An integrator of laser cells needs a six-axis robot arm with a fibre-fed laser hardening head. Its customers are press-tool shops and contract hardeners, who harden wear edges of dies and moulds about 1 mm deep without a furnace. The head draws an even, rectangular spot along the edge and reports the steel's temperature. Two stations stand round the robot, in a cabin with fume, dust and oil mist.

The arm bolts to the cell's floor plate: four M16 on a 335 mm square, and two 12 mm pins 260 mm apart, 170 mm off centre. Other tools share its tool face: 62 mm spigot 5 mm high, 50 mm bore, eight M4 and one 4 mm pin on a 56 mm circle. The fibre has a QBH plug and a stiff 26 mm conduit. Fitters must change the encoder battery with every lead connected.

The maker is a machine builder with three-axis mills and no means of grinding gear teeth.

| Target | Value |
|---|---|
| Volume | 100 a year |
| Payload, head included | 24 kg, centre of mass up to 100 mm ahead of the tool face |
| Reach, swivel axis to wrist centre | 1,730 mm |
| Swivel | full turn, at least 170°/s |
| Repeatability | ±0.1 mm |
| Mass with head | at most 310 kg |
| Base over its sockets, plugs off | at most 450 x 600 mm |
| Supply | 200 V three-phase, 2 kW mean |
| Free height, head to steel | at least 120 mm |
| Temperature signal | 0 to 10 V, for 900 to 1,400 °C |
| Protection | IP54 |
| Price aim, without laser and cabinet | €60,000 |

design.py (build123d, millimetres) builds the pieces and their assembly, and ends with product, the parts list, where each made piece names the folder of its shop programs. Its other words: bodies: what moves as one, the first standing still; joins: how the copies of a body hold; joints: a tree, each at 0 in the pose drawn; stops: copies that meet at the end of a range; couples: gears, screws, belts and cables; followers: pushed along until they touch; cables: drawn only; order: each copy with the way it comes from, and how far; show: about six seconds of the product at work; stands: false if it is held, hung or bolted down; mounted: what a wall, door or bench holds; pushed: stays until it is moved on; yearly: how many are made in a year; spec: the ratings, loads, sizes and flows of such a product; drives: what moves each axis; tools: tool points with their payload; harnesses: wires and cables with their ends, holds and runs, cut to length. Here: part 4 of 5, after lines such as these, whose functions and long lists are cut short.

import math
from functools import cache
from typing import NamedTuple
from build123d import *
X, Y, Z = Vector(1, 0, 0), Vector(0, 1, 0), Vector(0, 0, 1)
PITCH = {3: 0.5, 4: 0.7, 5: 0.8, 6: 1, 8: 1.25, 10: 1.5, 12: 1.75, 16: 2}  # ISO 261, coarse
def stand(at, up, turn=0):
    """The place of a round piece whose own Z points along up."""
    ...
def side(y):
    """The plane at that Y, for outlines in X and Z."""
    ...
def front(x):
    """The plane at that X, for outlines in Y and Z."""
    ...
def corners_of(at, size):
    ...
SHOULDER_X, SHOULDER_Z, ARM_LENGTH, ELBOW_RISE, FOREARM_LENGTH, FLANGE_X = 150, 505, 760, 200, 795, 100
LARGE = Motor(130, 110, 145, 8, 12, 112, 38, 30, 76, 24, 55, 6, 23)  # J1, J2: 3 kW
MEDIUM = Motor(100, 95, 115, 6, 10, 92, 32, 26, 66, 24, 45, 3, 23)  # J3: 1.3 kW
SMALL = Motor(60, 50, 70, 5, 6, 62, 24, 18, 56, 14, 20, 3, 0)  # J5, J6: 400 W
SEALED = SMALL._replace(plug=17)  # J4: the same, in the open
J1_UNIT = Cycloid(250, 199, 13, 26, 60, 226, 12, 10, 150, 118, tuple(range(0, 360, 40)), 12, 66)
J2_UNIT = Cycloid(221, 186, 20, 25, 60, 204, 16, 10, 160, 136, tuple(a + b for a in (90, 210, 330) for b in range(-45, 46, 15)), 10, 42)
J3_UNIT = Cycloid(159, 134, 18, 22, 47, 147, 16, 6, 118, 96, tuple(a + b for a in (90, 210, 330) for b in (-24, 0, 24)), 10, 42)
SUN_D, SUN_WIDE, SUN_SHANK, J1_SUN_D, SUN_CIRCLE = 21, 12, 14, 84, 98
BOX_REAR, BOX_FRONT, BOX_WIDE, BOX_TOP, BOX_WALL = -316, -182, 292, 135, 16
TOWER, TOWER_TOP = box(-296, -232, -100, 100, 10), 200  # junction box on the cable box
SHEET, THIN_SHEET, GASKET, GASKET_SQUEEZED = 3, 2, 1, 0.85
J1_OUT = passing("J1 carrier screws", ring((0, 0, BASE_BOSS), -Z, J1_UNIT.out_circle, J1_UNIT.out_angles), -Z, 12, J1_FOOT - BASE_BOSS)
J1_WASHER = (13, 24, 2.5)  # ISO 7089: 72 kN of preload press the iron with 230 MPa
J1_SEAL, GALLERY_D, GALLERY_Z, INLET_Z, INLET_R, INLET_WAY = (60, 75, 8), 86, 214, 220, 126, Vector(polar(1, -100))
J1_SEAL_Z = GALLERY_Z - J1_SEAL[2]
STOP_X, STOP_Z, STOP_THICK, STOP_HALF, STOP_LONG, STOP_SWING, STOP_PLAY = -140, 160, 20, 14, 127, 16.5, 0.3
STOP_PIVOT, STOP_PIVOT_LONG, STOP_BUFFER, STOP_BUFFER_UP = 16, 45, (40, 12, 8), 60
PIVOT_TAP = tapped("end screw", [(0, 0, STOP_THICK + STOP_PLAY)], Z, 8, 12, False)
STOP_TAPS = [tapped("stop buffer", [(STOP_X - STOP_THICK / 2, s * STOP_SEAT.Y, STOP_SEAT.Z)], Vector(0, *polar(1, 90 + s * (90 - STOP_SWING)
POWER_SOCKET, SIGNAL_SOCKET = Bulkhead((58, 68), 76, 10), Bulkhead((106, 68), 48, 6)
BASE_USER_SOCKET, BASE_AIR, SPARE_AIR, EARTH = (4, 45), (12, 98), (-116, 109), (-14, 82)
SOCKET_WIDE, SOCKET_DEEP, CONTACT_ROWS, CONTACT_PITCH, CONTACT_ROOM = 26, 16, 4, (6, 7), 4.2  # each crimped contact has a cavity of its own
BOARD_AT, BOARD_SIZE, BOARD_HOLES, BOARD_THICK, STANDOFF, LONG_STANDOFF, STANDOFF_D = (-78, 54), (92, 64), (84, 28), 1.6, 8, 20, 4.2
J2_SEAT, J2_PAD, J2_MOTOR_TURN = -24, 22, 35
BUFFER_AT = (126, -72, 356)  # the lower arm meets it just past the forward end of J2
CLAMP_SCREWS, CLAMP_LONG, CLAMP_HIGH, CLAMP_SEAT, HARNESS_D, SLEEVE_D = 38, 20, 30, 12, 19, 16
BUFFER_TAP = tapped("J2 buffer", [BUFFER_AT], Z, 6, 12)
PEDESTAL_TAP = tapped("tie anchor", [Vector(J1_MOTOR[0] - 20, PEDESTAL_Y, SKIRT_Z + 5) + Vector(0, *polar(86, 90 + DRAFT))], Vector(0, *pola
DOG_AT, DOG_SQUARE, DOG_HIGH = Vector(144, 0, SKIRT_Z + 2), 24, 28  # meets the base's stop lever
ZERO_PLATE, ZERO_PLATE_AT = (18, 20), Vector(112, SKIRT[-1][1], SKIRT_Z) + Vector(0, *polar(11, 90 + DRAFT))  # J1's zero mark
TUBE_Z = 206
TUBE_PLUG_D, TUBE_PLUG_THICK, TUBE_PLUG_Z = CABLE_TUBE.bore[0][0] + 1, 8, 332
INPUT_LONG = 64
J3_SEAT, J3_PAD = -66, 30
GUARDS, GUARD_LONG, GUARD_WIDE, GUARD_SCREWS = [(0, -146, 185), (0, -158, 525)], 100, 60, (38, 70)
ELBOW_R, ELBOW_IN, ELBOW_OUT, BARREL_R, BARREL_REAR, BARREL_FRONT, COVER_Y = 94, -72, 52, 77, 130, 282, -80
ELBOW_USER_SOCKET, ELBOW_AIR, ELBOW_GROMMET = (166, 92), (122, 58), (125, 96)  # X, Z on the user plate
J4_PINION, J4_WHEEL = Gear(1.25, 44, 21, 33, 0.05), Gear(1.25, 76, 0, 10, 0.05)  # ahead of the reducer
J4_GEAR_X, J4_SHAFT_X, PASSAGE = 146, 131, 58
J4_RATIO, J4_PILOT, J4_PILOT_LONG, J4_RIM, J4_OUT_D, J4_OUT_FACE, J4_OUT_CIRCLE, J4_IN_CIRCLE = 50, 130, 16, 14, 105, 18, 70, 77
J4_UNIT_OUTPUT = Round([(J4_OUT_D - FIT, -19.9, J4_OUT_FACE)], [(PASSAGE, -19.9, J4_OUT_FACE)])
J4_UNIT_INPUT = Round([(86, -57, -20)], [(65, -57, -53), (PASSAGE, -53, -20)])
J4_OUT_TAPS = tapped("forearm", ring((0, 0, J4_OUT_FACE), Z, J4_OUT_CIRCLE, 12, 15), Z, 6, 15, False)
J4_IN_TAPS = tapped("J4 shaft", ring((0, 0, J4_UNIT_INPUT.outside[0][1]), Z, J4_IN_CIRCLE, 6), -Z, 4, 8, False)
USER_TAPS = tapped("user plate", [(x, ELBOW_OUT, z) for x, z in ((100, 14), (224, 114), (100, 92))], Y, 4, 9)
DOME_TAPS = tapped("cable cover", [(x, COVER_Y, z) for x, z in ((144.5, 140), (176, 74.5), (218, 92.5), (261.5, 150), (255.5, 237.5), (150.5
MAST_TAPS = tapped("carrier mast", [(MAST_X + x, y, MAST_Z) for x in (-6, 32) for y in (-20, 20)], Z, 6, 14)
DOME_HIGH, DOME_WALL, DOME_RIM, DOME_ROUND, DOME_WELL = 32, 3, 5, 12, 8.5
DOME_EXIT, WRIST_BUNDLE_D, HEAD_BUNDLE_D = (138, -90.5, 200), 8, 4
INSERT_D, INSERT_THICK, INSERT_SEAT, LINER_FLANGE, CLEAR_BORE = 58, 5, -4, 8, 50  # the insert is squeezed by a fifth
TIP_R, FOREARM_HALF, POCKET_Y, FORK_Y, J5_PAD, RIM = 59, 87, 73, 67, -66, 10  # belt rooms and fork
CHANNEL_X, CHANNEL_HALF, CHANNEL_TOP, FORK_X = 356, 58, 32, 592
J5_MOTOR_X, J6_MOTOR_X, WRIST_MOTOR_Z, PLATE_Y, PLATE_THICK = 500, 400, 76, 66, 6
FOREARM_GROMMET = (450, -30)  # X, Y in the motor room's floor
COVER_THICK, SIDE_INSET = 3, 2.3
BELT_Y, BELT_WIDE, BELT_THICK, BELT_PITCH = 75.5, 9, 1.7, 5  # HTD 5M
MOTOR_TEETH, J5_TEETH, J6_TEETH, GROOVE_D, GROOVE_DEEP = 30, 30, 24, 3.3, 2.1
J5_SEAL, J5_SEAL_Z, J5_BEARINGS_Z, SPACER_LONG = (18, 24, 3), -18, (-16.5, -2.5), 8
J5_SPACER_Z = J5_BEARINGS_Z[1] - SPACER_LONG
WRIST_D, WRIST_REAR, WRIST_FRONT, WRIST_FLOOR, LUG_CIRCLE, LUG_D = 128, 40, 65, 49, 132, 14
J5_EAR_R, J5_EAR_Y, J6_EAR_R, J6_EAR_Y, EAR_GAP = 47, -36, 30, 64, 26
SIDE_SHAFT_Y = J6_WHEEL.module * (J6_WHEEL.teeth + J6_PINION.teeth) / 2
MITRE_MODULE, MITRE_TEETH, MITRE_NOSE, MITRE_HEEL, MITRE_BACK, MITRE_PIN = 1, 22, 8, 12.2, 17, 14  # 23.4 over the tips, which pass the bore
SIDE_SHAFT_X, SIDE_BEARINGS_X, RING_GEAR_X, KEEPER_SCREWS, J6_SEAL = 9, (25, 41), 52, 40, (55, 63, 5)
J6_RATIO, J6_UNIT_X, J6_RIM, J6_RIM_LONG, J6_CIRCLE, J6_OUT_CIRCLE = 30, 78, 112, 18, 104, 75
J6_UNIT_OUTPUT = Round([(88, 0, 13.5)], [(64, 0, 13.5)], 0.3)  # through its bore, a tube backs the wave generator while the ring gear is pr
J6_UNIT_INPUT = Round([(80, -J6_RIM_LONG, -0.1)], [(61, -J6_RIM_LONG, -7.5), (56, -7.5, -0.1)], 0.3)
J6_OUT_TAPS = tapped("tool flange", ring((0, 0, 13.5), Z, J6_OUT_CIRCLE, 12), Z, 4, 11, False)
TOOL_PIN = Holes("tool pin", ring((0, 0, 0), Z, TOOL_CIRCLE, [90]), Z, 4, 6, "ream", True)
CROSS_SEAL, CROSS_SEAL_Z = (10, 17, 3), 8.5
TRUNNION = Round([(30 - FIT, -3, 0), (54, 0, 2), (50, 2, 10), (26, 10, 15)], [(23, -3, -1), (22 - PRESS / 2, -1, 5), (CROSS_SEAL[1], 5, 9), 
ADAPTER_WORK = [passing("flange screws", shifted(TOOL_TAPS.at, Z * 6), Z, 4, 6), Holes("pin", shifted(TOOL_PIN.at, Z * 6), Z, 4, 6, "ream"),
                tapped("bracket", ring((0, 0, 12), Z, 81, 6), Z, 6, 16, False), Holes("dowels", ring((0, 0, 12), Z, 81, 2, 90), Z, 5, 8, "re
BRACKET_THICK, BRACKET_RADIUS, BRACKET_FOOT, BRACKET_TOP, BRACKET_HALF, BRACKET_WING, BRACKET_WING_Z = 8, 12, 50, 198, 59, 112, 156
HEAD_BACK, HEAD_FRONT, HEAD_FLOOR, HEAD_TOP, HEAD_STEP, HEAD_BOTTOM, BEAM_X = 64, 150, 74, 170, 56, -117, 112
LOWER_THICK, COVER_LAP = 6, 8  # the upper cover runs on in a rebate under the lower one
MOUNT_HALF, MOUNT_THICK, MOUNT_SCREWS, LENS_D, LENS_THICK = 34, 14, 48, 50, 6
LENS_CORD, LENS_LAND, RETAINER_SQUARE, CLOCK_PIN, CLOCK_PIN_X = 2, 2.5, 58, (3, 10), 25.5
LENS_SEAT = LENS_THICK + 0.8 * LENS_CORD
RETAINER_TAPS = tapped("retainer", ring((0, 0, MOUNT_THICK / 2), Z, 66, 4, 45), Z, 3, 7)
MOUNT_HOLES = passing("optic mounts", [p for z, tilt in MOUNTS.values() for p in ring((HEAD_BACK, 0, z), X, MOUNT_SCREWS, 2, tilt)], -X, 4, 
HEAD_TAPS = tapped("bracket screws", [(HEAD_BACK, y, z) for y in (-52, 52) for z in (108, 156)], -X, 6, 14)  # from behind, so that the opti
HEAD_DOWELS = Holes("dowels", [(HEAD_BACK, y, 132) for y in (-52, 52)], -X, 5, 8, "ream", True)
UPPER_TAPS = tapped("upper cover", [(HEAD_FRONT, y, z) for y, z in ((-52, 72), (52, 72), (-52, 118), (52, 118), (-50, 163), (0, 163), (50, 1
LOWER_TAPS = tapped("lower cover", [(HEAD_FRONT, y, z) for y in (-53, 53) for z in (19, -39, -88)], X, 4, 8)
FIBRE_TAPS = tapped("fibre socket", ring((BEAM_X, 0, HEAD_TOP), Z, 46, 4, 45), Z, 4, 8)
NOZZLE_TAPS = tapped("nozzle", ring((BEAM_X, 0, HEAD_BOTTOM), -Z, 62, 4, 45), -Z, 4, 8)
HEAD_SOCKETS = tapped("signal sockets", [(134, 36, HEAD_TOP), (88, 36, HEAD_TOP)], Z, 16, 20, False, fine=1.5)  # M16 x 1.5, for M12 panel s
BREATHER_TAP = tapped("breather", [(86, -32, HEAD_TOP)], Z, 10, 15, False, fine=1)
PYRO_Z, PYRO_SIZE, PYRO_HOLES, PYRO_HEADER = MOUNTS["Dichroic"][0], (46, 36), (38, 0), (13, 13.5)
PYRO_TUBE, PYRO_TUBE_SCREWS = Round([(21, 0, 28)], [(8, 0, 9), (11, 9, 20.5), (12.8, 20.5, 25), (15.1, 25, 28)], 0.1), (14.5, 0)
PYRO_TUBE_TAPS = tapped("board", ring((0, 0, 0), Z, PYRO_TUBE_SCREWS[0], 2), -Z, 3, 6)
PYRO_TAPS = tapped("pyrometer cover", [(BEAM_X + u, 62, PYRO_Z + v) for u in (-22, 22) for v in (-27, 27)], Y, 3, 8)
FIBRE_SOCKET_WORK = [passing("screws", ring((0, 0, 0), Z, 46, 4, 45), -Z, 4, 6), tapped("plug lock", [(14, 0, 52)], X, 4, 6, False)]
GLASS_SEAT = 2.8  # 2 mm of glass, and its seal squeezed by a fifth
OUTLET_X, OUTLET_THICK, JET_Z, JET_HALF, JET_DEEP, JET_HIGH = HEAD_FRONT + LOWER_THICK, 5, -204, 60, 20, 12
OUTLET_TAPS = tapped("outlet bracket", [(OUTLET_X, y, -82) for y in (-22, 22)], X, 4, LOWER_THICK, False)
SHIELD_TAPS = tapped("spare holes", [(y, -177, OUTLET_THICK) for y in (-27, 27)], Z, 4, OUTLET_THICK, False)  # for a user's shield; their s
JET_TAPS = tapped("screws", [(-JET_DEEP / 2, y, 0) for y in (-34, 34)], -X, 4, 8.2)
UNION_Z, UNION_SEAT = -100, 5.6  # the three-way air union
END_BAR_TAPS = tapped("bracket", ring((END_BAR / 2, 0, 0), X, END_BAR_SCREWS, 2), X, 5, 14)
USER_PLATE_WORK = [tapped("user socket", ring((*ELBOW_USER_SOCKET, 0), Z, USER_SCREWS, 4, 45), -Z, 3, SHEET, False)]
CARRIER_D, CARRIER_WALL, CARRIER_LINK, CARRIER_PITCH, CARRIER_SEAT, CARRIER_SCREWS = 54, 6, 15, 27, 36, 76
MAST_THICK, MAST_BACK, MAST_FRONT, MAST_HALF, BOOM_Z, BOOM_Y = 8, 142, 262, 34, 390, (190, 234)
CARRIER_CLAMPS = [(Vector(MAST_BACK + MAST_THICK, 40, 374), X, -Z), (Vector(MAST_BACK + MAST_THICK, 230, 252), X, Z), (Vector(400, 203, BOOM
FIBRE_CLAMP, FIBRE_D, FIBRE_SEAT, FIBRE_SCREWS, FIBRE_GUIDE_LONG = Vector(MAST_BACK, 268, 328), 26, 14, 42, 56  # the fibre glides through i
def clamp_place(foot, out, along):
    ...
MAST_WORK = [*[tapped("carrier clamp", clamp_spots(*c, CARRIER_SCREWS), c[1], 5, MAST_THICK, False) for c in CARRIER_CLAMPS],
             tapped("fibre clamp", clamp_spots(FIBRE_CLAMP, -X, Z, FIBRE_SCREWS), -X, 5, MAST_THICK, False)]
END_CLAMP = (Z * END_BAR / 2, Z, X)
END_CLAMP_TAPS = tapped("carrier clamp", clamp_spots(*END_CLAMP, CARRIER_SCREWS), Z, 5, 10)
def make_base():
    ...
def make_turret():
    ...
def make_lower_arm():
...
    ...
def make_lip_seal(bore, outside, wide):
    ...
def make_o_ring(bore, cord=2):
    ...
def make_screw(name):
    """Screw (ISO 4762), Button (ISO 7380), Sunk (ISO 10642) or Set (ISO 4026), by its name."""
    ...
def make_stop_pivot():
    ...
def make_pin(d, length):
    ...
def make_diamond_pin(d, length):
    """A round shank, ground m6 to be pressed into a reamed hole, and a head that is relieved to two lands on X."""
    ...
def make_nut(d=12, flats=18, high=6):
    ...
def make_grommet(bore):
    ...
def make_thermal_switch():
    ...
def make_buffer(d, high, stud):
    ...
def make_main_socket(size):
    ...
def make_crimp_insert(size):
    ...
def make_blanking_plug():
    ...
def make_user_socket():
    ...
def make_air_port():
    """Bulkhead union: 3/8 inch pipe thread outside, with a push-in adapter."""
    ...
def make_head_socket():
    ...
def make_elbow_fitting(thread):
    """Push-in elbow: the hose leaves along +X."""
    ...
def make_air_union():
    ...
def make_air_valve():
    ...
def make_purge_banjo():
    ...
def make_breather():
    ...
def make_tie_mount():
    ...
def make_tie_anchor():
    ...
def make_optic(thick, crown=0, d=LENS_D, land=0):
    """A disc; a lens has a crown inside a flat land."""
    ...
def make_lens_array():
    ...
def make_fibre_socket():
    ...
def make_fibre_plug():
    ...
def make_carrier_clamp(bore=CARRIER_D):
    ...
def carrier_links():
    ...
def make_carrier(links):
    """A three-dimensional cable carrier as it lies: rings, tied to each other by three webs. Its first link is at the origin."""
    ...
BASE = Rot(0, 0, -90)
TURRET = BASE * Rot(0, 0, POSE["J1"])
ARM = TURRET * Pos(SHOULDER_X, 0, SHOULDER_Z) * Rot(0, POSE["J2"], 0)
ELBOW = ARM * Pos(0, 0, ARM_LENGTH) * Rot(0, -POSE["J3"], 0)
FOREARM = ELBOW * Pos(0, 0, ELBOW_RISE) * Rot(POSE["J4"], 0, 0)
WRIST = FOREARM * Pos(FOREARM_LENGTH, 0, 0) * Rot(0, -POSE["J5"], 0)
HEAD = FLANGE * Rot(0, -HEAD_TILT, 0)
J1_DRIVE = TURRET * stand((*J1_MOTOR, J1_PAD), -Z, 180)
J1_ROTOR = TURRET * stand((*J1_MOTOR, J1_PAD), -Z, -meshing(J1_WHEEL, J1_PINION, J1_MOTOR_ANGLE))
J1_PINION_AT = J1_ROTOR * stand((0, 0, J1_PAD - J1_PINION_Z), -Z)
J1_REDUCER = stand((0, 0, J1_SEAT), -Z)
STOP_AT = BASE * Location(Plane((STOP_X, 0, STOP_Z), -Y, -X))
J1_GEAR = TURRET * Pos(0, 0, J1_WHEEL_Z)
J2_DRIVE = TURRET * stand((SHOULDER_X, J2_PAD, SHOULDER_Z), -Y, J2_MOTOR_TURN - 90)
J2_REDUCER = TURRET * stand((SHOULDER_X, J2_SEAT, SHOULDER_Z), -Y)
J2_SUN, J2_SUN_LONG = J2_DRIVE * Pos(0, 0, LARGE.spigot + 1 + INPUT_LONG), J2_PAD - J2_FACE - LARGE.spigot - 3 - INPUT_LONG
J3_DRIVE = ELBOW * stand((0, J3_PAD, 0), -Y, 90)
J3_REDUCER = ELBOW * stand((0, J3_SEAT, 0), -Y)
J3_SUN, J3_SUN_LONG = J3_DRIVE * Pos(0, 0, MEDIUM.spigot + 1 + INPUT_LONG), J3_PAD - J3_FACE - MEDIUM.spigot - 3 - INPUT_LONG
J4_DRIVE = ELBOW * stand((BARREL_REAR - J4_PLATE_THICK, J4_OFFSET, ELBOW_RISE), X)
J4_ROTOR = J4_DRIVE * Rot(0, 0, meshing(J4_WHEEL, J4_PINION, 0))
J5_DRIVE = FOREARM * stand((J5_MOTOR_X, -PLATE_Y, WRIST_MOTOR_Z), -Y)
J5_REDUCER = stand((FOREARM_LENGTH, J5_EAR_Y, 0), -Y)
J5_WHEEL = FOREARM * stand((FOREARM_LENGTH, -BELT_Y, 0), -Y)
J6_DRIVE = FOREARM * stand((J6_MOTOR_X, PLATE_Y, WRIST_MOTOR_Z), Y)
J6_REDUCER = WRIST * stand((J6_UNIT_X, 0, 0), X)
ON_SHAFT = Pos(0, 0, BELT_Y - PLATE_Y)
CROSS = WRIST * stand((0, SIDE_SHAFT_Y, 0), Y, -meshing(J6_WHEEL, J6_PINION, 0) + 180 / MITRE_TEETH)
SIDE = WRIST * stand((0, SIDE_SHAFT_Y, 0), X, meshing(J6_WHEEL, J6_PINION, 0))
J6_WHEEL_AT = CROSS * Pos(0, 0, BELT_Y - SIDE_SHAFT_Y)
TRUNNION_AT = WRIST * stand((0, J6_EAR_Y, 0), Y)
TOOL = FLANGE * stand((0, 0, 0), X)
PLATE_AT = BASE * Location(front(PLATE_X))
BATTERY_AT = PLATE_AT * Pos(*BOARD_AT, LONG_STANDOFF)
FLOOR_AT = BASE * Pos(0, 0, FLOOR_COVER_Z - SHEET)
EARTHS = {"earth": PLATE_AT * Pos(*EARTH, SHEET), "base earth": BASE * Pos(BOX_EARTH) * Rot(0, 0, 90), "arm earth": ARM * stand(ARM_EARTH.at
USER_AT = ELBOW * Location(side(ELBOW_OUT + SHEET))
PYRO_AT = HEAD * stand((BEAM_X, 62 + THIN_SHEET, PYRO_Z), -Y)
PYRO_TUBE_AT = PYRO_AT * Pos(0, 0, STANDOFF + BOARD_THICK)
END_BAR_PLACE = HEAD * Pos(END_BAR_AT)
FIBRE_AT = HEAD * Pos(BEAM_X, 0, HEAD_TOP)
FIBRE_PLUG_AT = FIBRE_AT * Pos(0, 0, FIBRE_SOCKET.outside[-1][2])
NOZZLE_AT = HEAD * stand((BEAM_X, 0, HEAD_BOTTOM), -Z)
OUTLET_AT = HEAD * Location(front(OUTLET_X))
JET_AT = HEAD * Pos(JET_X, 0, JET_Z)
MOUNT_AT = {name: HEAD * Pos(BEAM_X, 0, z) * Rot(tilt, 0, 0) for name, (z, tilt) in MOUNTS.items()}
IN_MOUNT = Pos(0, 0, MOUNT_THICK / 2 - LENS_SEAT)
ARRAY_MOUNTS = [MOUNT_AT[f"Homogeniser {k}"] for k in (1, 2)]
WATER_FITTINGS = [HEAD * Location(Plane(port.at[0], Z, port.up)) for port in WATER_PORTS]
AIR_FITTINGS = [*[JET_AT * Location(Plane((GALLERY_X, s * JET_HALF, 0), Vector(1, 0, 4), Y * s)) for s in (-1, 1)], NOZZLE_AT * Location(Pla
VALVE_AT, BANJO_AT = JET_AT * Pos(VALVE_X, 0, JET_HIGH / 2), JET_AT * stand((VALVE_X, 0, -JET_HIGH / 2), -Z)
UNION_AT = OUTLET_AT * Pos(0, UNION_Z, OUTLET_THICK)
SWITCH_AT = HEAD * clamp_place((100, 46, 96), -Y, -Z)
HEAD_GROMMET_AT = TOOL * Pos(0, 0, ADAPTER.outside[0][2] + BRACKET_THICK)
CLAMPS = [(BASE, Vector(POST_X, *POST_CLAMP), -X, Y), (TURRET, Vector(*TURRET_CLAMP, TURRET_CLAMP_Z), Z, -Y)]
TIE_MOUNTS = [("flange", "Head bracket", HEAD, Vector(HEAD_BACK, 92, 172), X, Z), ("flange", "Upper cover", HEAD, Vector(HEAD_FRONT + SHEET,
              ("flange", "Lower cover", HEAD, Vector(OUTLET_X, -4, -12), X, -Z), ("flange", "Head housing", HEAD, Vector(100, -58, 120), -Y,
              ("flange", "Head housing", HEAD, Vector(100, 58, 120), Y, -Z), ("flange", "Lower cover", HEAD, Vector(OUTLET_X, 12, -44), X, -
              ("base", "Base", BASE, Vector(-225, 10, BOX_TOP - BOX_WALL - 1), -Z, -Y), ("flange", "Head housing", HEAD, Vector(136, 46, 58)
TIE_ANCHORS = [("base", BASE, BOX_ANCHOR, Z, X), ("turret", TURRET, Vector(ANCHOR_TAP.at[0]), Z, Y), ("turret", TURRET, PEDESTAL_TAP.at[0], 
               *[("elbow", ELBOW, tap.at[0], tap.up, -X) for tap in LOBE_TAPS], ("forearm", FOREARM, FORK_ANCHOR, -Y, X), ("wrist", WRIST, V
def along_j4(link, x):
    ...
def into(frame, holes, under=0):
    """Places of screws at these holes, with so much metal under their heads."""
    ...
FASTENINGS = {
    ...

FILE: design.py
    "user plate": ("Screw M4x10", into(ELBOW, USER_TAPS, SHEET)),
    "elbow user socket": ("Screw M3x6", into(USER_AT, USER_PLATE_WORK[0], 3)),
    "cable cover": ("Screw M4x12", into(ELBOW, DOME_TAPS, DOME_RIM)),
    "mast": ("Screw M6x20", into(ELBOW, MAST_TAPS, MAST_THICK)),
    **{f"carrier clamp {k + 1}": ("Screw M5x16", into(ELBOW, MAST_WORK[k], 8)) for k in range(3)},
    "fibre clamp": ("Screw M5x20", into(ELBOW, MAST_WORK[3], CLAMP_SEAT)),
    "adapter": ("Screw M4x12", into(TOOL, ADAPTER_WORK[0])),
    "bracket": ("Screw M6x20", into(TOOL, ADAPTER_WORK[2], BRACKET_THICK)),
    "head": ("Screw M6x20", into(HEAD, HEAD_TAPS, BRACKET_THICK)),
    "end bar": ("Screw M5x20", into(END_BAR_PLACE, END_BAR_TAPS, BRACKET_THICK)),
    "end clamp": ("Screw M5x16", into(END_BAR_PLACE, END_CLAMP_TAPS, 8)),
    "mounts": ("Sunk screw M4x16", into(HEAD, MOUNT_HOLES)),
    **{name: ("Screw M3x8", into(place, RETAINER_TAPS, THIN_SHEET)) for name, place in MOUNT_AT.items()},
    "upper cover": ("Screw M3x8", into(HEAD, UPPER_TAPS, SHEET)),
    "lower cover": ("Button screw M4x12", into(HEAD, LOWER_TAPS, LOWER_THICK)),
    "fibre socket": ("Screw M4x12", into(HEAD, FIBRE_TAPS, 6)),
    "plug lock": ("Set screw M4x5", into(FIBRE_AT, FIBRE_SOCKET_WORK[1])),
    "nozzle": ("Screw M4x12", into(HEAD, NOZZLE_TAPS, 6)),
    "pyrometer board": ("Screw M3x6", [PYRO_AT * Pos(*p, STANDOFF + BOARD_THICK) for p in corners_of((0, 0), PYRO_HOLES)]),
    "pyrometer tube": ("Screw M3x6", into(PYRO_TUBE_AT, PYRO_TUBE_TAPS, BOARD_THICK)),
    "pyrometer cover": ("Screw M3x8", into(HEAD, PYRO_TAPS, THIN_SHEET)),
    "outlet": ("Screw M4x10", into(HEAD, OUTLET_TAPS, OUTLET_THICK)),
    "shield": ("Button screw M4x6", into(OUTLET_AT, SHIELD_TAPS)),
    "jet bar": ("Screw M4x12", into(JET_AT, JET_TAPS, OUTLET_THICK)),
    "air union": ("Screw M4x16", [UNION_AT * Pos(0, 0, UNION_SEAT)]),
}


def fitted(size):
    return [place * make_screw(size) for name, places in FASTENINGS.values() if name == size for place in places]


def screws(fastening):
    """The names of a fastening's screws."""
    size, first = FASTENINGS[fastening][0], 1
    for key_name, (name, places) in FASTENINGS.items():
        if key_name == fastening:
            return [f"{size}-{first + k}" for k in range(len(places))]
        first += len(places) * (name == size)


if __name__ == "__main__":
    motor_parts = lambda motor: (make_stator(motor), make_rotor(motor), make_brake(motor), make_encoder(motor))
    large, medium, sealed, small = map(motor_parts, (LARGE, MEDIUM, SEALED, SMALL))
    gear_bearing, j4_bearing, j5_bearing = (make_large_bearing(*s) for s in ((60, 78, 10), (65, 85, 10), (50, 65, 7)))
    side_bearing, cross_bearing, end_washer = make_bearing(10, 26, 8), make_bearing(10, 22, 6), make_ring(8.5, 30, 3)
    input_shaft, motor_pulley, motor_plate, mitre, spacer = make_input_shaft(), make_motor_pulley(), make_motor_plate(), make_mitre_gear(), make_spacer()
    side_cover, side_gasket, harness_clamp, guard, mount = make_side_cover(), make_side_gasket(), make_harness_clamp(), make_harness_guard(), make_optic_mount()
    user_socket, air_port, nut, head_socket = make_user_socket(), make_air_port(), make_nut(), make_head_socket()
    standoff, cross_pin, grommet, tie_mount = make_ring(3, STANDOFF_D, STANDOFF), make_ring(1.4, 3.08, 14), make_grommet(WRIST_BUNDLE_D), make_tie_mount()
    lens, lens_array, water_fitting, air_fitting, carrier_clamp = make_optic(LENS_THICK, 3, land=LENS_LAND), make_lens_array(), make_elbow_fitting(8), make_elbow_fitting(6), make_carrier_clamp()
    tie_anchor, lock_washer, dowel, carrier_guide = make_tie_anchor(), make_ring(5.3, 10, 1), make_pin(5, 16), make_carrier_clamp(CARRIER_D + 1)
    long_standoff, carrier_washer, stop_buffer = make_ring(3, STANDOFF_D, LONG_STANDOFF), make_ring(*J1_WASHER), make_buffer(*STOP_BUFFER)
    retainer, lens_ring, clock_pin = make_lens_retainer(), make_o_ring(LENS_D - 2 * LENS_CORD, LENS_CORD), make_pin(*CLOCK_PIN)
    diamond_pin, adapter_pins, head_pins = make_diamond_pin(5, 16), into(TOOL, ADAPTER_WORK[3], -8), into(HEAD, HEAD_DOWELS, -8)
    pulley_bearings = [*[J5_WHEEL * Pos(0, 0, z) for z in J5_BEARINGS_Z], TRUNNION_AT * Pos(0, 0, TRUNNION.bore[3][1])]
    assembly = Compound(children=[
        BASE * make_base(),  # Base-1
        FLOOR_AT * make_floor_cover(),  # Floor cover-1
        BASE * make_harness_post(),  # Harness post-1
        BASE * Pos(0, 0, TOWER_TOP) * make_junction_lid(),  # Junction lid-1
        BASE * Location(front(BOX_REAR - GASKET)) * make_plate_gasket(),  # Plate gasket-1
        PLATE_AT * make_connector_plate(),  # Connector plate-1
        PLATE_AT * stand((*POWER_SOCKET.at, 0), -Z) * make_main_socket(POWER_SOCKET),  # Power socket-1
        PLATE_AT * stand((*POWER_SOCKET.at, 0), -Z) * make_crimp_insert(POWER_SOCKET),  # Power insert-1
        PLATE_AT * stand((*SIGNAL_SOCKET.at, 0), -Z) * make_main_socket(SIGNAL_SOCKET),  # Signal socket-1
        PLATE_AT * stand((*SIGNAL_SOCKET.at, 0), -Z) * make_crimp_insert(SIGNAL_SOCKET),  # Signal insert-1
        PLATE_AT * stand((*SPARE_AIR, 0), -Z) * make_blanking_plug(),  # Blanking plug-1
        PLATE_AT * stand((*BASE_USER_SOCKET, 0), -Z) * user_socket,  # User socket-1
        USER_AT * stand((*ELBOW_USER_SOCKET, 0), -Z) * user_socket,  # User socket-2
        PLATE_AT * stand((*BASE_AIR, 0), -Z) * air_port,  # Air port-1
        USER_AT * stand((*ELBOW_AIR, 0), -Z) * air_port,  # Air port-2
        PLATE_AT * Pos(*BASE_AIR, SHEET) * nut,  # Port nut-1
        USER_AT * Pos(*ELBOW_AIR, SHEET) * nut,  # Port nut-2
        PLATE_AT * Pos(0, 0, -THIN_SHEET) * make_battery_cover(),  # Battery cover-1
        PLATE_AT * Pos(0, 0, -THIN_SHEET) * make_option_cover(),  # Option cover-1
        *[PLATE_AT * Pos(*p) * long_standoff for p in corners_of(BOARD_AT, BOARD_HOLES)],  # Long standoff
        *[place * lock_washer for place in EARTHS.values()],  # Earth lock washer
        PLATE_AT * stand((*EARTH, 0), -Z) * make_nut(5, 8, 4.7),  # Nut M5-1
        BATTERY_AT * make_battery_board(),  # Battery board-1
        BASE * Pos(0, 0, J1_SEAL_Z) * make_lip_seal(*J1_SEAL),  # J1 seal-1
        *[place * carrier_washer for place in into(BASE, J1_OUT)],  # Carrier washer
        STOP_AT * Pos(0, 0, 0.1) * Rot(0, 0, STOP_SWING) * make_stop_lever(),  # Stop lever-1
        STOP_AT * make_stop_pivot(),  # Stop pivot-1
        *[into(BASE, tap)[0] * stop_buffer for tap in STOP_TAPS],  # Stop buffer
        BASE * J1_REDUCER * make_cycloid_carrier(J1_UNIT, J1_SUN_D, 57, -10),  # J1 reducer carrier-1
        TURRET * J1_REDUCER * make_cycloid_case(J1_UNIT),  # J1 reducer case-1
        TURRET * J1_REDUCER * Pos(0, 0, -6) * make_o_ring(J1_UNIT.pilot - 3),  # J1 O-ring-1
        J1_GEAR * make_sun_sleeve(),  # J1 reducer sun-1
        J1_GEAR * make_centre_gear(),  # Centre gear-1
        *[J1_GEAR * Pos(0, 0, z) * gear_bearing[0] for z in (3, 13)],  # Gear bearing inner
        *[J1_GEAR * Pos(0, 0, z) * gear_bearing[1] for z in (3, 13)],  # Gear bearing outer
        J1_GEAR * Pos(0, 0, 1) * make_circlip(),  # Circlip-1
        TURRET * Pos(0, 0, TUBE_Z) * make_cable_tube(),  # Cable tube-1
        TURRET * Pos(0, 0, TUBE_PLUG_Z) * make_tube_plug(),  # Tube plug-1
        TURRET * make_turret(),  # Turret-1
        TURRET * Pos(DOG_AT) * make_j1_dog(),  # J1 dog-1
        TURRET * stand(ZERO_PLATE_AT, PEDESTAL_TAP.up) * make_zero_plate(),  # Zero plate-1
        TURRET * Pos(BUFFER_AT) * make_buffer(24, 12, BUFFER_TAP.d),  # Buffer-1
        *[link * clamp_place(*place) * tie_anchor for body, link, *place in TIE_ANCHORS],  # Tie anchor
        *[drive * large[0] for drive in (J1_DRIVE, J2_DRIVE)],  # Main motor stator
        *[drive * large[1] for drive in (J1_ROTOR, J2_DRIVE)],  # Main motor rotor
        *[drive * large[2] for drive in (J1_DRIVE, J2_DRIVE)],  # Main motor brake
        *[drive * large[3] for drive in (J1_DRIVE, J2_DRIVE)],  # Main motor encoder
        J1_PINION_AT * make_j1_pinion(),  # J1 pinion-1
        *[place * end_washer for place in (J1_PINION_AT * Pos(0, 0, 9), *into(STOP_AT, PIVOT_TAP))],  # J1 end washer
        J2_REDUCER * make_cycloid_case(J2_UNIT),  # J2 reducer case-1
        J2_REDUCER * Pos(0, 0, -6) * make_o_ring(J2_UNIT.pilot - 3),  # J2 O-ring-1
        ARM * stand((0, J2_SEAT, 0), -Y) * make_cycloid_carrier(J2_UNIT, SUN_D, 34, J2_UNIT.height - 14),  # J2 reducer carrier-1
        J2_SUN * make_sun_pinion(J2_SUN_LONG),  # J2 reducer sun-1
        *[sun * Pos(0, 0, -INPUT_LONG) * input_shaft for sun in (J2_SUN, J3_SUN)],  # Input shaft
        ARM * make_lower_arm(),  # Lower arm-1
        *[ARM * clamp_place(at, -Y, along) * guard for at, along in zip(GUARDS, (-Z, Z))],  # Harness guard
        *[link * clamp_place(*place) * harness_clamp for link, *place in CLAMPS],  # Harness clamp
        ARM * stand((0, J3_SEAT, ARM_LENGTH), -Y) * make_cycloid_carrier(J3_UNIT, SUN_D, 30, J3_UNIT.height - 14),  # J3 reducer carrier-1
        J3_REDUCER * make_cycloid_case(J3_UNIT),  # J3 reducer case-1
        J3_REDUCER * Pos(0, 0, -6) * make_o_ring(J3_UNIT.pilot - 3),  # J3 O-ring-1
        J3_SUN * make_sun_pinion(J3_SUN_LONG),  # J3 reducer sun-1
        J3_DRIVE * medium[0],  # J3 motor stator-1
        J3_DRIVE * medium[1],  # J3 motor rotor-1
        J3_DRIVE * medium[2],  # J3 motor brake-1
        J3_DRIVE * medium[3],  # J3 motor encoder-1
        ELBOW * make_elbow_housing(),  # Elbow housing-1
        ELBOW * Location(side(COVER_Y)) * make_cable_cover(),  # Cable cover-1
        ELBOW * Location(side(COVER_Y)) * make_snout_cap(),  # Snout cap-1
        USER_AT * make_user_plate(),  # User plate-1
        USER_AT * stand((*ELBOW_GROMMET, 0), -Z) * grommet,  # Grommet-1
        J4_DRIVE * sealed[0],  # J4 motor stator-1
        J4_ROTOR * sealed[1],  # J4 motor rotor-1
        J4_DRIVE * sealed[2],  # J4 motor brake-1
        J4_DRIVE * sealed[3],  # J4 motor encoder-1
        *[drive * small[0] for drive in (J5_DRIVE, J6_DRIVE)],  # Wrist motor stator
        *[drive * small[1] for drive in (J5_DRIVE, J6_DRIVE)],  # Wrist motor rotor
        *[drive * small[2] for drive in (J5_DRIVE, J6_DRIVE)],  # Wrist motor brake
        *[drive * small[3] for drive in (J5_DRIVE, J6_DRIVE)],  # Wrist motor encoder
        J4_DRIVE * make_j4_motor_plate(),  # J4 motor plate-1
        J4_ROTOR * make_j4_pinion(),  # J4 pinion-1
        J4_ROTOR * Pos(0, 0, J4_PINION.start) * make_ring(5.3, 20, 2),  # J4 end washer-1
        along_j4(ELBOW, J4_GEAR_X) * make_j4_gear(),  # J4 gear-1
        along_j4(ELBOW, J4_SHAFT_X) * make_j4_shaft(),  # J4 shaft-1
        along_j4(ELBOW, J4_SHAFT_X) * j4_bearing[0],  # J4 bearing inner-1
        along_j4(ELBOW, J4_SHAFT_X) * j4_bearing[1],  # J4 bearing outer-1
        along_j4(ELBOW, BARREL_FRONT) * make_j4_reducer_case(),  # J4 reducer case-1
        along_j4(ELBOW, BARREL_FRONT) * make_unit_part(J4_UNIT_INPUT, J4_IN_TAPS),  # J4 wave generator-1
        along_j4(FOREARM, BARREL_FRONT) * make_unit_part(J4_UNIT_OUTPUT, J4_OUT_TAPS),  # J4 reducer output-1
        along_j4(ELBOW, BARREL_REAR) * make_j4_liner(),  # J4 liner-1
        along_j4(ELBOW, BARREL_REAR + INSERT_SEAT - INSERT_THICK) * make_cable_insert(),  # Cable insert-1
        along_j4(ELBOW, BARREL_REAR - LINER_FLANGE - THIN_SHEET) * make_gland_plate(),  # Gland plate-1
        FOREARM * make_forearm(),  # Forearm-1
        FOREARM * stand((*FOREARM_GROMMET, CHANNEL_TOP), -Z) * grommet,  # Grommet-2
        ELBOW * stand(DOME_EXIT, -X) * grommet,  # Grommet-3
        *[FOREARM * Location(side(y)) * side_gasket for y in (-FOREARM_HALF, FOREARM_HALF + GASKET)],  # Side gasket
        *[FOREARM * Location(side(y)) * side_cover for y in (-FOREARM_HALF - GASKET_SQUEEZED, FOREARM_HALF + GASKET_SQUEEZED + COVER_THICK)],  # Side cover
        FOREARM * Location(side(-FOREARM_HALF - GASKET_SQUEEZED - COVER_THICK)) * make_wear_plate(),  # Wear plate-1
        J5_DRIVE * motor_plate,  # Motor plate-1
        J6_DRIVE * stand((0, 0, PLATE_THICK), -Z) * motor_plate,  # Motor plate-2
        *[shaft * ON_SHAFT * motor_pulley for shaft in (J5_DRIVE, J6_DRIVE)],  # Motor pulley
        J5_WHEEL * make_j5_pulley(),  # J5 pulley-1
        J5_WHEEL * make_j5_housing(),  # J5 housing-1
        J5_WHEEL * make_j5_shaft(),  # J5 shaft-1
        *[place * cross_bearing[0] for place in pulley_bearings],  # Pulley bearing inner
        *[place * cross_bearing[1] for place in pulley_bearings],  # Pulley bearing outer
        J5_WHEEL * stand((0, 0, J5_SEAL_Z), -Z) * make_lip_seal(*J5_SEAL),  # J5 seal-1
        J5_WHEEL * Pos(0, 0, 0.5) * make_belt(J5_MOTOR_X, J5_TEETH),  # J5 belt-1
        FOREARM * J5_REDUCER * make_wave_generator(),  # J5 wave generator-1
        FOREARM * J5_REDUCER * make_wave_output(),  # J5 circular spline-1
        WRIST * stand((0, J5_EAR_Y, 0), -Y) * make_wave_case(),  # J5 flexspline-1
        FOREARM * stand((FOREARM_LENGTH, BELT_Y + BELT_WIDE + 0.5, 0), -Y) * make_belt(J6_MOTOR_X, J6_TEETH),  # J6 belt-1
        J6_WHEEL_AT * make_j6_pulley(),  # J6 pulley-1
        WRIST * make_wrist_body(),  # Wrist body-1
        TRUNNION_AT * make_trunnion(),  # Trunnion-1
        TRUNNION_AT * Pos(0, 0, 2) * j5_bearing[0],  # J5 bearing inner-1
        TRUNNION_AT * Pos(0, 0, 2) * j5_bearing[1],  # J5 bearing outer-1
        CROSS * make_cross_shaft(),  # Cross shaft-1
        TRUNNION_AT * Pos(0, 0, TRUNNION.bore[1][1]) * cross_bearing[0],  # Cross bearing inner-1
        TRUNNION_AT * Pos(0, 0, TRUNNION.bore[1][1]) * cross_bearing[1],  # Cross bearing outer-1
        TRUNNION_AT * stand((0, 0, CROSS_SEAL_Z), -Z) * make_lip_seal(*CROSS_SEAL),  # Cross seal-1
        *[shaft * mitre for shaft in (CROSS, SIDE)],  # Mitre gear
        *[shaft * stand((-7, 0, MITRE_PIN), X) * cross_pin for shaft in (CROSS, SIDE)],  # Cross pin
        SIDE * Pos(0, 0, SIDE_SHAFT_X) * make_side_shaft(),  # Side shaft-1
        *[SIDE * Pos(0, 0, z - SPACER_LONG) * spacer for z in SIDE_BEARINGS_X],  # Spacer
        J5_WHEEL * Pos(0, 0, J5_SPACER_Z) * spacer,  # Spacer-3
        *[SIDE * Pos(0, 0, z) * side_bearing[0] for z in SIDE_BEARINGS_X],  # Side bearing inner
        *[SIDE * Pos(0, 0, z) * side_bearing[1] for z in SIDE_BEARINGS_X],  # Side bearing outer
        WRIST * stand((WRIST_FLOOR - J6_SEAL[2], 0, 0), X) * make_lip_seal(*J6_SEAL),  # J6 rear seal-1
        WRIST * stand((WRIST_FLOOR, SIDE_SHAFT_Y, 0), X) * make_bearing_keeper(),  # Bearing keeper-1
        WRIST * stand((RING_GEAR_X, 0, 0), X) * make_ring_gear(),  # Ring gear-1
        J6_REDUCER * make_j6_reducer_case(),  # J6 reducer case-1
        J6_REDUCER * make_unit_part(J6_UNIT_INPUT),  # J6 wave generator-1
        TOOL * Pos(0, 0, J6_UNIT_X - FLANGE_X) * make_unit_part(J6_UNIT_OUTPUT, J6_OUT_TAPS),  # J6 reducer output-1
        WRIST * stand((WRIST_FRONT, 0, 0), X) * make_wrist_nose(),  # Wrist nose-1
        TOOL * make_tool_flange(),  # Tool flange-1
        TOOL * Pos(TOOL_PIN.at[0] - Z * 6) * make_diamond_pin(4, 12),  # Tool pin-1
        TOOL * make_head_adapter(),  # Head adapter-1
        *[place * dowel for place in (adapter_pins[0], head_pins[0])],  # Dowel
        *[place * diamond_pin for place in (adapter_pins[1], head_pins[1] * Rot(0, 0, 90))],  # Diamond pin
        HEAD * make_head_bracket(),  # Head bracket-1
        HEAD_GROMMET_AT * make_grommet(HEAD_BUNDLE_D),  # Head grommet-1
        HEAD * make_head_housing(),  # Head housing-1
        *[place * mount for place in MOUNT_AT.values()],  # Optic mount
        MOUNT_AT["Collimator"] * IN_MOUNT * lens,  # Collimating lens-1
        *[place * IN_MOUNT * lens_array for place in ARRAY_MOUNTS],  # Lens array
        *[place * Pos(CLOCK_PIN_X, 0, -MOUNT_THICK / 2) * clock_pin for place in ARRAY_MOUNTS],  # Clocking pin
        MOUNT_AT["Dichroic"] * IN_MOUNT * make_optic(LENS_THICK),  # Dichroic mirror-1
        MOUNT_AT["Focus"] * IN_MOUNT * lens,  # Focusing lens-1
        *[place * IN_MOUNT * Pos(0, 0, (LENS_THICK + LENS_SEAT) / 2) * lens_ring for place in MOUNT_AT.values()],  # Lens O-ring
        *[place * Pos(0, 0, MOUNT_THICK / 2) * retainer for place in MOUNT_AT.values()],  # Lens retainer

        NOZZLE_AT * Pos(0, 0, GLASS_SEAT - 2) * make_optic(2),  # Cover glass-1
        NOZZLE_AT * make_ring(44, LENS_D, 1),  # Glass seal-1
        NOZZLE_AT * make_nozzle(),  # Nozzle-1
        FIBRE_AT * make_fibre_socket(),  # Fibre socket-1
        FIBRE_PLUG_AT * make_fibre_plug(),  # Fibre plug-1
        *[place * head_socket for place in into(HEAD, HEAD_SOCKETS)],  # Head socket
        HEAD * Pos(BREATHER_TAP.at[0]) * make_breather(),  # Breather-1
        WATER_FITTINGS[0] * water_fitting,  # Water elbow-1
        WATER_FITTINGS[1] * water_fitting,  # Return elbow-1
        PYRO_TUBE_AT * make_pyrometer_tube(),  # Pyrometer tube-1
        PYRO_TUBE_AT * Pos(0, 0, PYRO_TUBE.bore[2][1]) * make_optic(1.8, 2.2, 12.7),  # Pyrometer lens-1
        PYRO_TUBE_AT * Pos(0, 0, PYRO_TUBE.bore[3][1]) * make_optic(3, 0, 15),  # Blocking filter-1
        PYRO_AT * make_pyrometer_cover(),  # Pyrometer cover-1
        *[PYRO_AT * Pos(*p) * standoff for p in corners_of((0, 0), PYRO_HOLES)],  # Standoff
        PYRO_AT * Pos(0, 0, STANDOFF) * make_pyrometer_board(),  # Pyrometer board-1
        HEAD * Location(front(HEAD_FRONT)) * make_upper_cover(),  # Upper cover-1
        HEAD * Location(front(HEAD_FRONT)) * make_lower_cover(),  # Lower cover-1
        OUTLET_AT * make_outlet_bracket(),  # Outlet bracket-1
        UNION_AT * make_air_union(),  # Air union-1
        SWITCH_AT * make_thermal_switch(),  # Thermal switch-1
        JET_AT * make_jet_bar(),  # Jet bar-1
        *[place * air_fitting for place in AIR_FITTINGS],  # Air elbow
        VALVE_AT * make_air_valve(),  # Air valve-1
        BANJO_AT * make_purge_banjo(),  # Purge banjo-1
        *[link * clamp_place(*place) * tie_mount for body, under, link, *place in TIE_MOUNTS],  # Tie mount
        ELBOW * make_carrier_mast(),  # Carrier mast-1
        *[place * carrier_clamp for place in (ELBOW * clamp_place(*CARRIER_CLAMPS[0]), END_BAR_PLACE * clamp_place(*END_CLAMP))],  # Carrier clamp
        *[ELBOW * clamp_place(*place) * carrier_guide for place in CARRIER_CLAMPS[1:]],  # Carrier guide
        END_BAR_PLACE * make_carrier_end_bar(),  # Carrier end bar-1
        ELBOW * Pos(carrier_links()[0][0]) * make_carrier(carrier_links()),  # Cable carrier-1
        ELBOW * clamp_place(FIBRE_CLAMP, -X, Z) * make_fibre_clamp(),  # Fibre clamp-1
        *fitted("Button screw M4x6"),  # Button screw M4x6
        *fitted("Button screw M4x8"),  # Button screw M4x8
        *fitted("Button screw M4x12"),  # Button screw M4x12
        *fitted("Button screw M4x16"),  # Button screw M4x16
        *fitted("Button screw M6x8"),  # Button screw M6x8
        *fitted("Screw M3x6"),  # Screw M3x6
        *fitted("Screw M3x8"),  # Screw M3x8
        *fitted("Screw M3x20"),  # Screw M3x20
        *fitted("Screw M4x10"),  # Screw M4x10
        *fitted("Screw M4x12"),  # Screw M4x12
        *fitted("Screw M4x16"),  # Screw M4x16
        *fitted("Screw M4x25"),  # Screw M4x25
        *fitted("Screw M4x40"),  # Screw M4x40
        *fitted("Screw M5x10"),  # Screw M5x10
        *fitted("Screw M5x12"),  # Screw M5x12
        *fitted("Screw M5x16"),  # Screw M5x16
        *fitted("Screw M5x20"),  # Screw M5x20
        *fitted("Screw M5x25"),  # Screw M5x25
        *fitted("Screw M6x20"),  # Screw M6x20
        *fitted("Screw M6x30"),  # Screw M6x30
        *fitted("Screw M6x35"),  # Screw M6x35
        *fitted("Screw M8x12"),  # Screw M8x12
        *fitted("Screw M8x25"),  # Screw M8x25
        *fitted("Screw M8x30"),  # Screw M8x30
        *fitted("Screw M8x55"),  # Screw M8x55
        *fitted("Screw M8x100"),  # Screw M8x100
        *fitted("Screw M10x40"),  # Screw M10x40
        *fitted("Screw M10x50"),  # Screw M10x50
        *fitted("Screw M12x50"),  # Screw M12x50
        *fitted("Set screw M3x6"),  # Set screw M3x6
        *fitted("Set screw M4x5"),  # Set screw M4x5
        *fitted("Set screw M6x6"),  # Set screw M6x6
        *fitted("Set screw M10x10"),  # Set screw M10x10
        *fitted("Set screw M12x10"),  # Set screw M12x10
        *fitted("Sunk screw M3x6"),  # Sunk screw M3x6
        *fitted("Sunk screw M4x12"),  # Sunk screw M4x12
        *fitted("Sunk screw M4x16"),  # Sunk screw M4x16
        *fitted("Sunk screw M4x20"),  # Sunk screw M4x20
        *fitted("Sunk screw M5x16"),  # Sunk screw M5x16
        *fitted("Sunk screw M5x30"),  # Sunk screw M5x30
    ])


# ---------------------------------------------------------------- pieces
BLUE, BLACK, PALE, STEEL = "#1236c4 paint", "#141416 paint", "#c4bfb4 paint", "steel"
IRON, CAST_ALLOY, ALLOY, SHEET_ALLOY, SHEET_STEEL = "cast iron", "aluminium A356", "aluminium 6061-T6", "aluminium 5052-H32", "steel DC01"
# The gears are finished in steel that is already tempered to 30 HRC, and nitrided, so that no quench follows the last cut of their teeth.
# At the drives' peaks their flanks bear 640 MPa at most, where the core alone endures 760; the shop grinds no teeth
SHAFT_STEEL = "alloy steel 42CrMo4"
MADE = {
    (IRON, BLUE): ["Base", "Lower arm"], ("ductile iron", BLUE): ["Turret"], (CAST_ALLOY, BLUE): ["Elbow housing", "Forearm", "Wrist body"],
    (SHEET_STEEL, BLUE): ["Floor cover", "Junction lid", "Connector plate", "Battery cover", "Option cover", "User plate", "Gland plate"], (SHEET_ALLOY, BLUE): ["Side cover"],
    (ALLOY, BLUE): ["Wrist nose"], (SHEET_STEEL, STEEL): ["Bearing keeper"], ("PA12", BLUE): ["Cable cover", "Snout cap"], ("PA12", "black plastic"): ["Harness clamp", "Fibre clamp"],
    ("mild steel S235", "zinc steel"): ["Stop lever"],
    (SHAFT_STEEL, STEEL): ["Centre gear", "J1 pinion", "J4 pinion", "J4 gear", "Ring gear", "Side shaft",
                           "Cable tube", "Input shaft", "J4 shaft", "J5 housing", "J5 shaft", "Cross shaft", "Spacer", "Trunnion", "Tool flange"],
    ("aluminium 7075-T6", "aluminium"): ["Motor pulley", "J5 pulley", "J6 pulley"], (ALLOY, "aluminium"): ["J4 motor plate", "Motor plate", "Head adapter", "Jet bar", "Nozzle"],
    (ALLOY, "black anodised aluminium"): ["Optic mount", "Pyrometer tube", "Carrier end bar"], (ALLOY, PALE): ["Head housing"],
    (SHEET_ALLOY, PALE): ["Head bracket", "Upper cover", "Lower cover", "Pyrometer cover", "Outlet bracket"],
    (SHEET_ALLOY, "#44464b paint"): ["Carrier mast"], (SHEET_ALLOY, BLACK): ["Wear plate"], ("acetal (POM)", "black plastic"): ["J4 liner", "Harness guard"],
    ("rubber NBR", "black rubber"): ["Side gasket", "Cable insert", "Plate gasket", "Tube plug"], ("FR4", "green"): ["Battery board", "Pyrometer board"], (SHAFT_STEEL, BLUE): ["J1 dog"],
    (SHEET_ALLOY, "aluminium"): ["Zero plate", "Lens retainer"], (SHEET_STEEL, "zinc steel"): ["Harness post"]}


def bought(name, finish, material, grams, *threads):
    return {"bought": name, "finish": finish, "material": material, "grams": grams, **({"threads": [t for group in threads for t in group]} if threads else {})}


def female(taps):
    return [{"male": False, "d": taps.d, "pitch": taps.pitch, "from": Vector(p), "to": Vector(p) - taps.up * taps.depth} for p in taps.at]


def male(d, length, fine=0):
    return [{"male": True, "d": d, "pitch": fine or PITCH[d], "from": [0, 0, 0], "to": [0, 0, -length]}]


def servo(piece, motor, rating, grams):
    name = f"AC servo motor 200 V {rating}, with 24 V spring brake and absolute encoder"
    return {f"{piece} stator": bought(name, BLACK, STEEL, round(0.56 * grams)), f"{piece} rotor": bought(name, STEEL, STEEL, round(0.23 * grams), female(shaft_end(motor))),
            f"{piece} brake": bought(name, BLACK, STEEL, round(0.17 * grams)), f"{piece} encoder": bought(name, BLACK, "aluminium", round(0.04 * grams))}


def cycloid(piece, unit, name, grams, sun_grams, *sun_threads):
    return {f"{piece} case": bought(name, "blackened steel", STEEL, round(0.48 * grams)), f"{piece} carrier": bought(name, STEEL, STEEL, round(0.49 * grams), female(output_taps(unit))),
            f"{piece} sun": bought(name, STEEL, STEEL, sun_grams, *sun_threads)}


def hollow_wave(axis, name, finish, grams, out_taps, *in_threads):
    name = f"large-bore strain wave reducer unit {name}, sealed, with preloaded crossed roller bearing and input bearings"
    return {f"{axis} reducer case": bought(name, finish, STEEL, round(0.57 * grams)), f"{axis} reducer output": bought(name, STEEL, STEEL, round(0.27 * grams), female(out_taps)),
            f"{axis} wave generator": bought(name, STEEL, STEEL, round(0.16 * grams), *in_threads)}


def bulkhead(piece, size, rating, grams):
    name = f"rectangular bulkhead socket with crimp insert, {CONTACT_ROWS} rows of {size.contacts} contacts, {rating}"
    return {f"{piece} socket": bought(name, "grey paint", "aluminium", grams / 2), f"{piece} insert": bought(name, "grey plastic", "PC V0", grams / 2)}


def bearing(piece, name, grams=0, inner=0.5):
    return {f"{piece} {part}": bought(name, STEEL, "bearing steel", grams * share) if grams else {"bought": name} for part, share in (("inner", inner), ("outer", 1 - inner))}


WAVE = "high-torque strain wave reducer unit size 20, 80:1, greased for life, with sealed crossed roller bearing"
STANDARDS = {"Screw": "ISO4762", "Button": "ISO7380", "Sunk": "ISO10642", "Set": "ISO4026"}
PIECES = {
    **{name: {"folder": name.lower().replace(" ", "_"), "material": material, "finish": finish} for (material, finish), names in MADE.items() for name in names},
    **{name: {"bought": f"{STANDARDS[name.split()[0]]} {name.split()[-1]}", **({"finish": "zinc steel"} if "Button" in name else {})} for name, places in FASTENINGS.values()},
    **servo("Main motor", LARGE, "3 kW, 9.5 N m at 3000 rpm, 15 A, 5000 rpm at most", 10000), **servo("J3 motor", MEDIUM, "1.3 kW, 4.2 N m at 3000 rpm, 7 A, 5000 rpm at most", 5500),
    **servo("J4 motor", SEALED, "400 W, 1.27 N m at 3000 rpm, 2.5 A, 6000 rpm at most, IP67, M17 and M12 sockets", 1750),
    **servo("Wrist motor", SMALL, "400 W, 1.27 N m at 3000 rpm, 2.5 A, 6000 rpm at most", 1700),
    **cycloid("J1 reducer", J1_UNIT, "hollow cycloidal reducer RV-100C, 36.75:1, with main bearings", 19500, 520, female(SUN_TAPS)),
    **cycloid("J2 reducer", J2_UNIT, "cycloidal reducer RV-125N, 145.6:1, with main bearings", 13900, 85),
    **cycloid("J3 reducer", J3_UNIT, "cycloidal reducer RV-42N, 126:1, with main bearings", 6300, 210),
    **hollow_wave("J4", f"size 40, {J4_RATIO}:1", BLUE, 5400, J4_OUT_TAPS, female(J4_IN_TAPS)), **hollow_wave("J6", f"size 32, flat, {J6_RATIO}:1", "blackened steel", 1500, J6_OUT_TAPS),
    "J5 flexspline": bought(WAVE, "blackened steel", STEEL, 420), "J5 circular spline": bought(WAVE, STEEL, STEEL, 480, female(WAVE_TAPS)),
    "J5 wave generator": bought(WAVE, STEEL, STEEL, 150, female(GENERATOR_TAP)),
    **bearing("Gear bearing", "ball bearing 6812, 60 x 78 x 10", 104), **bearing("J4 bearing", "sealed ball bearing 6813, 65 x 85 x 10", 126),
    **bearing("J5 bearing", "sealed ball bearing 6810, 50 x 65 x 7", 52),
    **bearing("Side bearing", "BEARING 6000"), **bearing("Cross bearing", "BEARING 6900"), **bearing("Pulley bearing", "sealed ball bearing 6900, 10 x 22 x 6", 10, 0.25),
    **{f"{axis} O-ring": {"bought": f"ORING {unit.pilot - 3}x2"} for axis, unit in (("J1", J1_UNIT), ("J2", J2_UNIT), ("J3", J3_UNIT))},
    **{piece: bought("radial shaft lip seal %d x %d x %d NBR" % size, "black rubber", "rubber NBR", grams)
       for piece, size, grams in (("J1 seal", J1_SEAL, 18), ("J6 rear seal", J6_SEAL, 7), ("J5 seal", J5_SEAL, 1.2), ("Cross seal", CROSS_SEAL, 0.9))},
    "Circlip": {**bought("circlip DIN 471 60 x 2", "blackened steel", "spring steel", 13), "flexible": True},
    "J1 end washer": bought("shaft end washer 8.5 x 30 x 3", STEEL, STEEL, 15), "J4 end washer": bought("shaft end washer 5.3 x 20 x 2", STEEL, STEEL, 5),
    "Earth lock washer": bought("serrated lock washer DIN 6798 A 5.3", "zinc steel", STEEL, 0.4),
    "Mitre gear": bought(f"case-hardened and lapped mitre bevel gear, module {MITRE_MODULE}, {MITRE_TEETH} teeth", STEEL, "hardened steel", 14),
    "J5 belt": bought("toothed belt HTD 760-5M-9", "black rubber", "rubber CR", 27), "J6 belt": bought("toothed belt HTD 940-5M-9", "black rubber", "rubber CR", 33),
    "Cross pin": bought("heavy coiled spring pin ISO 8748 3 x 14", STEEL, "spring steel", 0.6),
    "Tool pin": bought("diamond locating pin 4 x 12, shank m6, head 3.96", STEEL, "hardened steel", 1),
    "Diamond pin": bought("diamond locating pin 5 x 16, shank m6, head 4.96", STEEL, "hardened steel", 2),
    "Dowel": {"bought": "ISO2338 5x16"}, "Standoff": {"bought": "STANDOFF M3x8"}, "Port nut": {"bought": "ISO4035 M12"}, "Nut M5": {"bought": "ISO4032 M5"},
    "Long standoff": {"bought": f"STANDOFF M3x{LONG_STANDOFF}"}, "Clocking pin": {"bought": "ISO2338 %dx%d" % CLOCK_PIN},
    "Carrier washer": bought("hardened washer 13 x 24 x 2.5, 300 HV", "blackened steel", "hardened steel", 6),
    "Stop pivot": bought("hardened dowel pin ISO 8735 16 m6 x 45, tapped M8", STEEL, "hardened steel", 66, female(PIVOT_TAP)),
    "Stop buffer": bought("urethane stop buffer 40 x 12, 95 Shore A, with M8 stud", "black rubber", "TPU", 30, male(STOP_BUFFER[2], 10)),
    "Buffer": bought("urethane stop buffer 24 x 12 with M6 stud", "black rubber", "TPU", 9, male(6, 10)),
    **bulkhead("Power", POWER_SOCKET, "500 V 16 A, to 4 mm2", 210), **bulkhead("Signal", SIGNAL_SOCKET, "50 V 5 A", 140),
    "Blanking plug": bought("hexagon blanking plug M12 x 1", "nickel", "brass", 17, male(12, 7, 1)),
    "User socket": bought("round flange socket, 17 contacts, 250 V 5 A", "nickel", "aluminium", 40),
    "Air port": bought("bulkhead air union 3/8 inch, 6 mm push-in", "nickel", "brass", 55, male(12, SOCKET_DEEP)),
    "Head socket": bought("M12 panel socket, 4 contacts, front mounting by M16 x 1.5", "nickel", "brass", 24, male(HEAD_SOCKETS.d, 10, HEAD_SOCKETS.fine)),
    "Breather": bought("desiccant breather M10 x 1", "white plastic", "PP", 18, male(BREATHER_TAP.d, 9, BREATHER_TAP.fine)),
    "Grommet": bought("split cable grommet 16 / 8", "black rubber", "rubber EPDM", 3), "Head grommet": bought("split cable grommet 16 / 4", "black rubber", "rubber EPDM", 3),
    "Thermal switch": bought("bimetal thermal switch with leads, opens at 70 C, 24 V 1 A", "white plastic", "PBT", 1),
    "Collimating lens": bought("fused silica lens 50, f 75", "clear", "glass", 31), "Focusing lens": bought("fused silica lens 50, f 300", "clear", "glass", 31),
    "Lens array": bought("fused silica homogeniser lens array 50 x 6, notched in line with its rows", "clear", "glass", 26), "Dichroic mirror": bought("dichroic mirror 50 x 6", "clear", "glass", 26),
    "Lens O-ring": bought("O-ring 46 x 2 FKM", "black rubber", "rubber FKM", 0.9),
    "Cover glass": bought("fused silica cover glass 50 x 2", "clear", "glass", 9), "Glass seal": bought("flat seal 44 x 50 x 1", "black rubber", "rubber FKM", 1),
    "Blocking filter": bought("band-pass filter 15 x 3, 1500 to 1600 nm, optical density 6 outside", "clear", "glass", 1.3), "Pyrometer lens": bought("plano-convex lens 12.7, f 20", "clear", "glass", 1),
    "Fibre socket": bought("QBH fibre receiver with bayonet and interlock contacts, 24 V 1 A", "aluminium", "aluminium", 140, female(FIBRE_SOCKET_WORK[1])),
    "Fibre plug": bought("water-cooled QBH fibre plug, 4 kW, NA 0.1, with air feed-through", "#2a4f9e paint", "stainless steel", 260),
    "Water elbow": bought("push-in elbow M8, 6 mm hose", "black plastic", "PBT", 9, male(8, 6)), "Air elbow": bought("push-in elbow M6, 4 mm hose", "black plastic", "PBT", 6, male(6, 6)),
    "Return elbow": bought("hose elbow M8, 9 x 6 hose", "black plastic", "PBT", 9, male(8, 6)),
    "Air union": bought("push-in union, 6 mm to three 4 mm hoses", "black plastic", "PBT", 9),
    "Air valve": bought("needle valve M6, 4 mm hose", "brass", "brass", 45, male(6, 5)), "Purge banjo": bought("push-in banjo M6, 4 mm hose", "black plastic", "acetal", 8, male(6, 5)),
    "Tie mount": bought("self-adhesive cable tie mount 13 x 13", "white plastic", "PA6", 1),
    "Tie anchor": bought("cable tie anchor with M4 stud", "zinc steel", STEEL, 3, male(4, 6)),
    "Carrier clamp": bought("split mounting clamp for cable carrier 54", "black plastic", "PA6-GF30", 40),
    "Carrier guide": bought("gliding feed-through for cable carrier 54", "black plastic", "PA6-GF30", 40),
    "Cable carrier": bought("three-dimensional cable carrier chain 54, with glass fibre return rods", "black plastic", "PA6-GF30", 750),
}

# ---------------------------------------------------------------- order of assembly, and the body that each copy moves with
BODIES = {"base": []}


def point(frame, *at):
    return (frame * Pos(*at)).position


def way(frame, direction):
    return point(frame, direction) - frame.position


def put(body, copies, frame, direction, travel=60, **more):
    """One step. body may be a list, one for each copy; a name without a number is that piece's first copy."""
    copies = [c if c[0] == "@" or c.rpartition("-")[2].isdigit() else c + "-1" for c in ([copies] if isinstance(copies, str) else copies)]
    for owner, copy in zip(body if isinstance(body, list) else [body] * len(copies), copies):
        if owner:
            BODIES.setdefault(owner, []).append(copy)
    return {"put": copies, **(more or {"from": way(frame, direction), "travel": travel})}


def fasten(body, fastening):
    size, places = FASTENINGS[fastening]
    return put(body, screws(fastening), places[0], Z, int(size.split("x")[-1]) + 2)


def stick(number, *onward):
    """A tie mount; onward is the rest of its way out of a hollow."""
    body, under, link, foot, out, along = TIE_MOUNTS[number - 1]
    return put(body, f"Tie mount-{number}", link, out, path=[way(link, move) for move in (out * 20, *onward)])


def anchor(number, *onward):
    body, link, foot, out, along = TIE_ANCHORS[number - 1]
    return put(body, f"Tie anchor-{number}", link, out, path=[way(link, move) for move in (out * 20, *onward)])


def singly(step, onward=()):
    """One step for each copy; onward gives each the rest of its way out."""
    if onward:
        return [{"put": [copy], "path": [step["from"] * step["travel"], move]} for copy, move in zip(step["put"], onward)]
    return [{**step, "put": [copy]} for copy in step["put"]]


def aside(name, frame, direction, travel, *steps):
    return [{"group": name, "steps": list(steps)}, put(None, "@" + name, frame, direction, travel)]


def rings(piece, number, inner, outer, frame, direction, travel=60):
    return put([inner, outer], [f"{piece} inner-{number}", f"{piece} outer-{number}"], frame, direction, travel)


def motor(piece, number, link, rotor):
    return put([link, rotor, link, link], [f"{piece} {part}-{number}" for part in ("stator", "rotor", "brake", "encoder")], BASE, Z)


def copies(piece, *numbers):
    return [f"{piece}-{n}" for n in numbers]


def lens_cell(number, name, optic):
    pin = [optic.replace("Lens array", "Clocking pin")] * optic.startswith("Lens array")
    return [*[put("flange", copy, MOUNT_AT[name], Z) for copy in (f"Optic mount-{number}", *pin, optic, f"Lens O-ring-{number}", f"Lens retainer-{number}")], fasten("flange", name)]


ORDER = [
    put("base", "Base", BASE, Z), put("base", "J1 seal", BASE, Z), anchor(1, X * -180), stick(7, X * -120),
    put("base", "Earth lock washer-2", BASE, Z, 200), fasten("base", "base earth") | {"travel": 210}, fasten("base", "J1 grease inlet"),
    *[put("base", f"Stop buffer-{k}", BASE, Z, path=[way(BASE, tap.up * 14), Z * 80]) for k, tap in enumerate(STOP_TAPS, 1)],
    put("base", "Stop pivot", BASE, -X, 45), put("J1 stop", "Stop lever", BASE, -X, 50), put("base", "J1 end washer-2", BASE, -X, 40), fasten("base", "stop pivot"),
    *aside("turret", BASE, Z, 120,
           put("turret", "Turret", TURRET, Z), put("turret", "J1 dog", TURRET, -Z),
           *aside("centre gear", TURRET, -Z, 130,
                  put("centre gear", "Centre gear", TURRET, Z), rings("Gear bearing", 2, "turret", "centre gear", TURRET, -Z), rings("Gear bearing", 1, "turret", "centre gear", TURRET, -Z),
                  put("turret", "Cable tube", TURRET, Z, 130), put("turret", "Circlip", TURRET, -Z, 110), put("centre gear", "J1 reducer sun", TURRET, -Z, 110), fasten("centre gear", "J1 sun")),
           *aside("J1 reducer", TURRET, -Z, 110, put(["turret", "base"], ["J1 reducer case", "J1 reducer carrier"], TURRET, Z), put("turret", "J1 O-ring", TURRET, Z)),
           fasten("turret", "J1 case")),
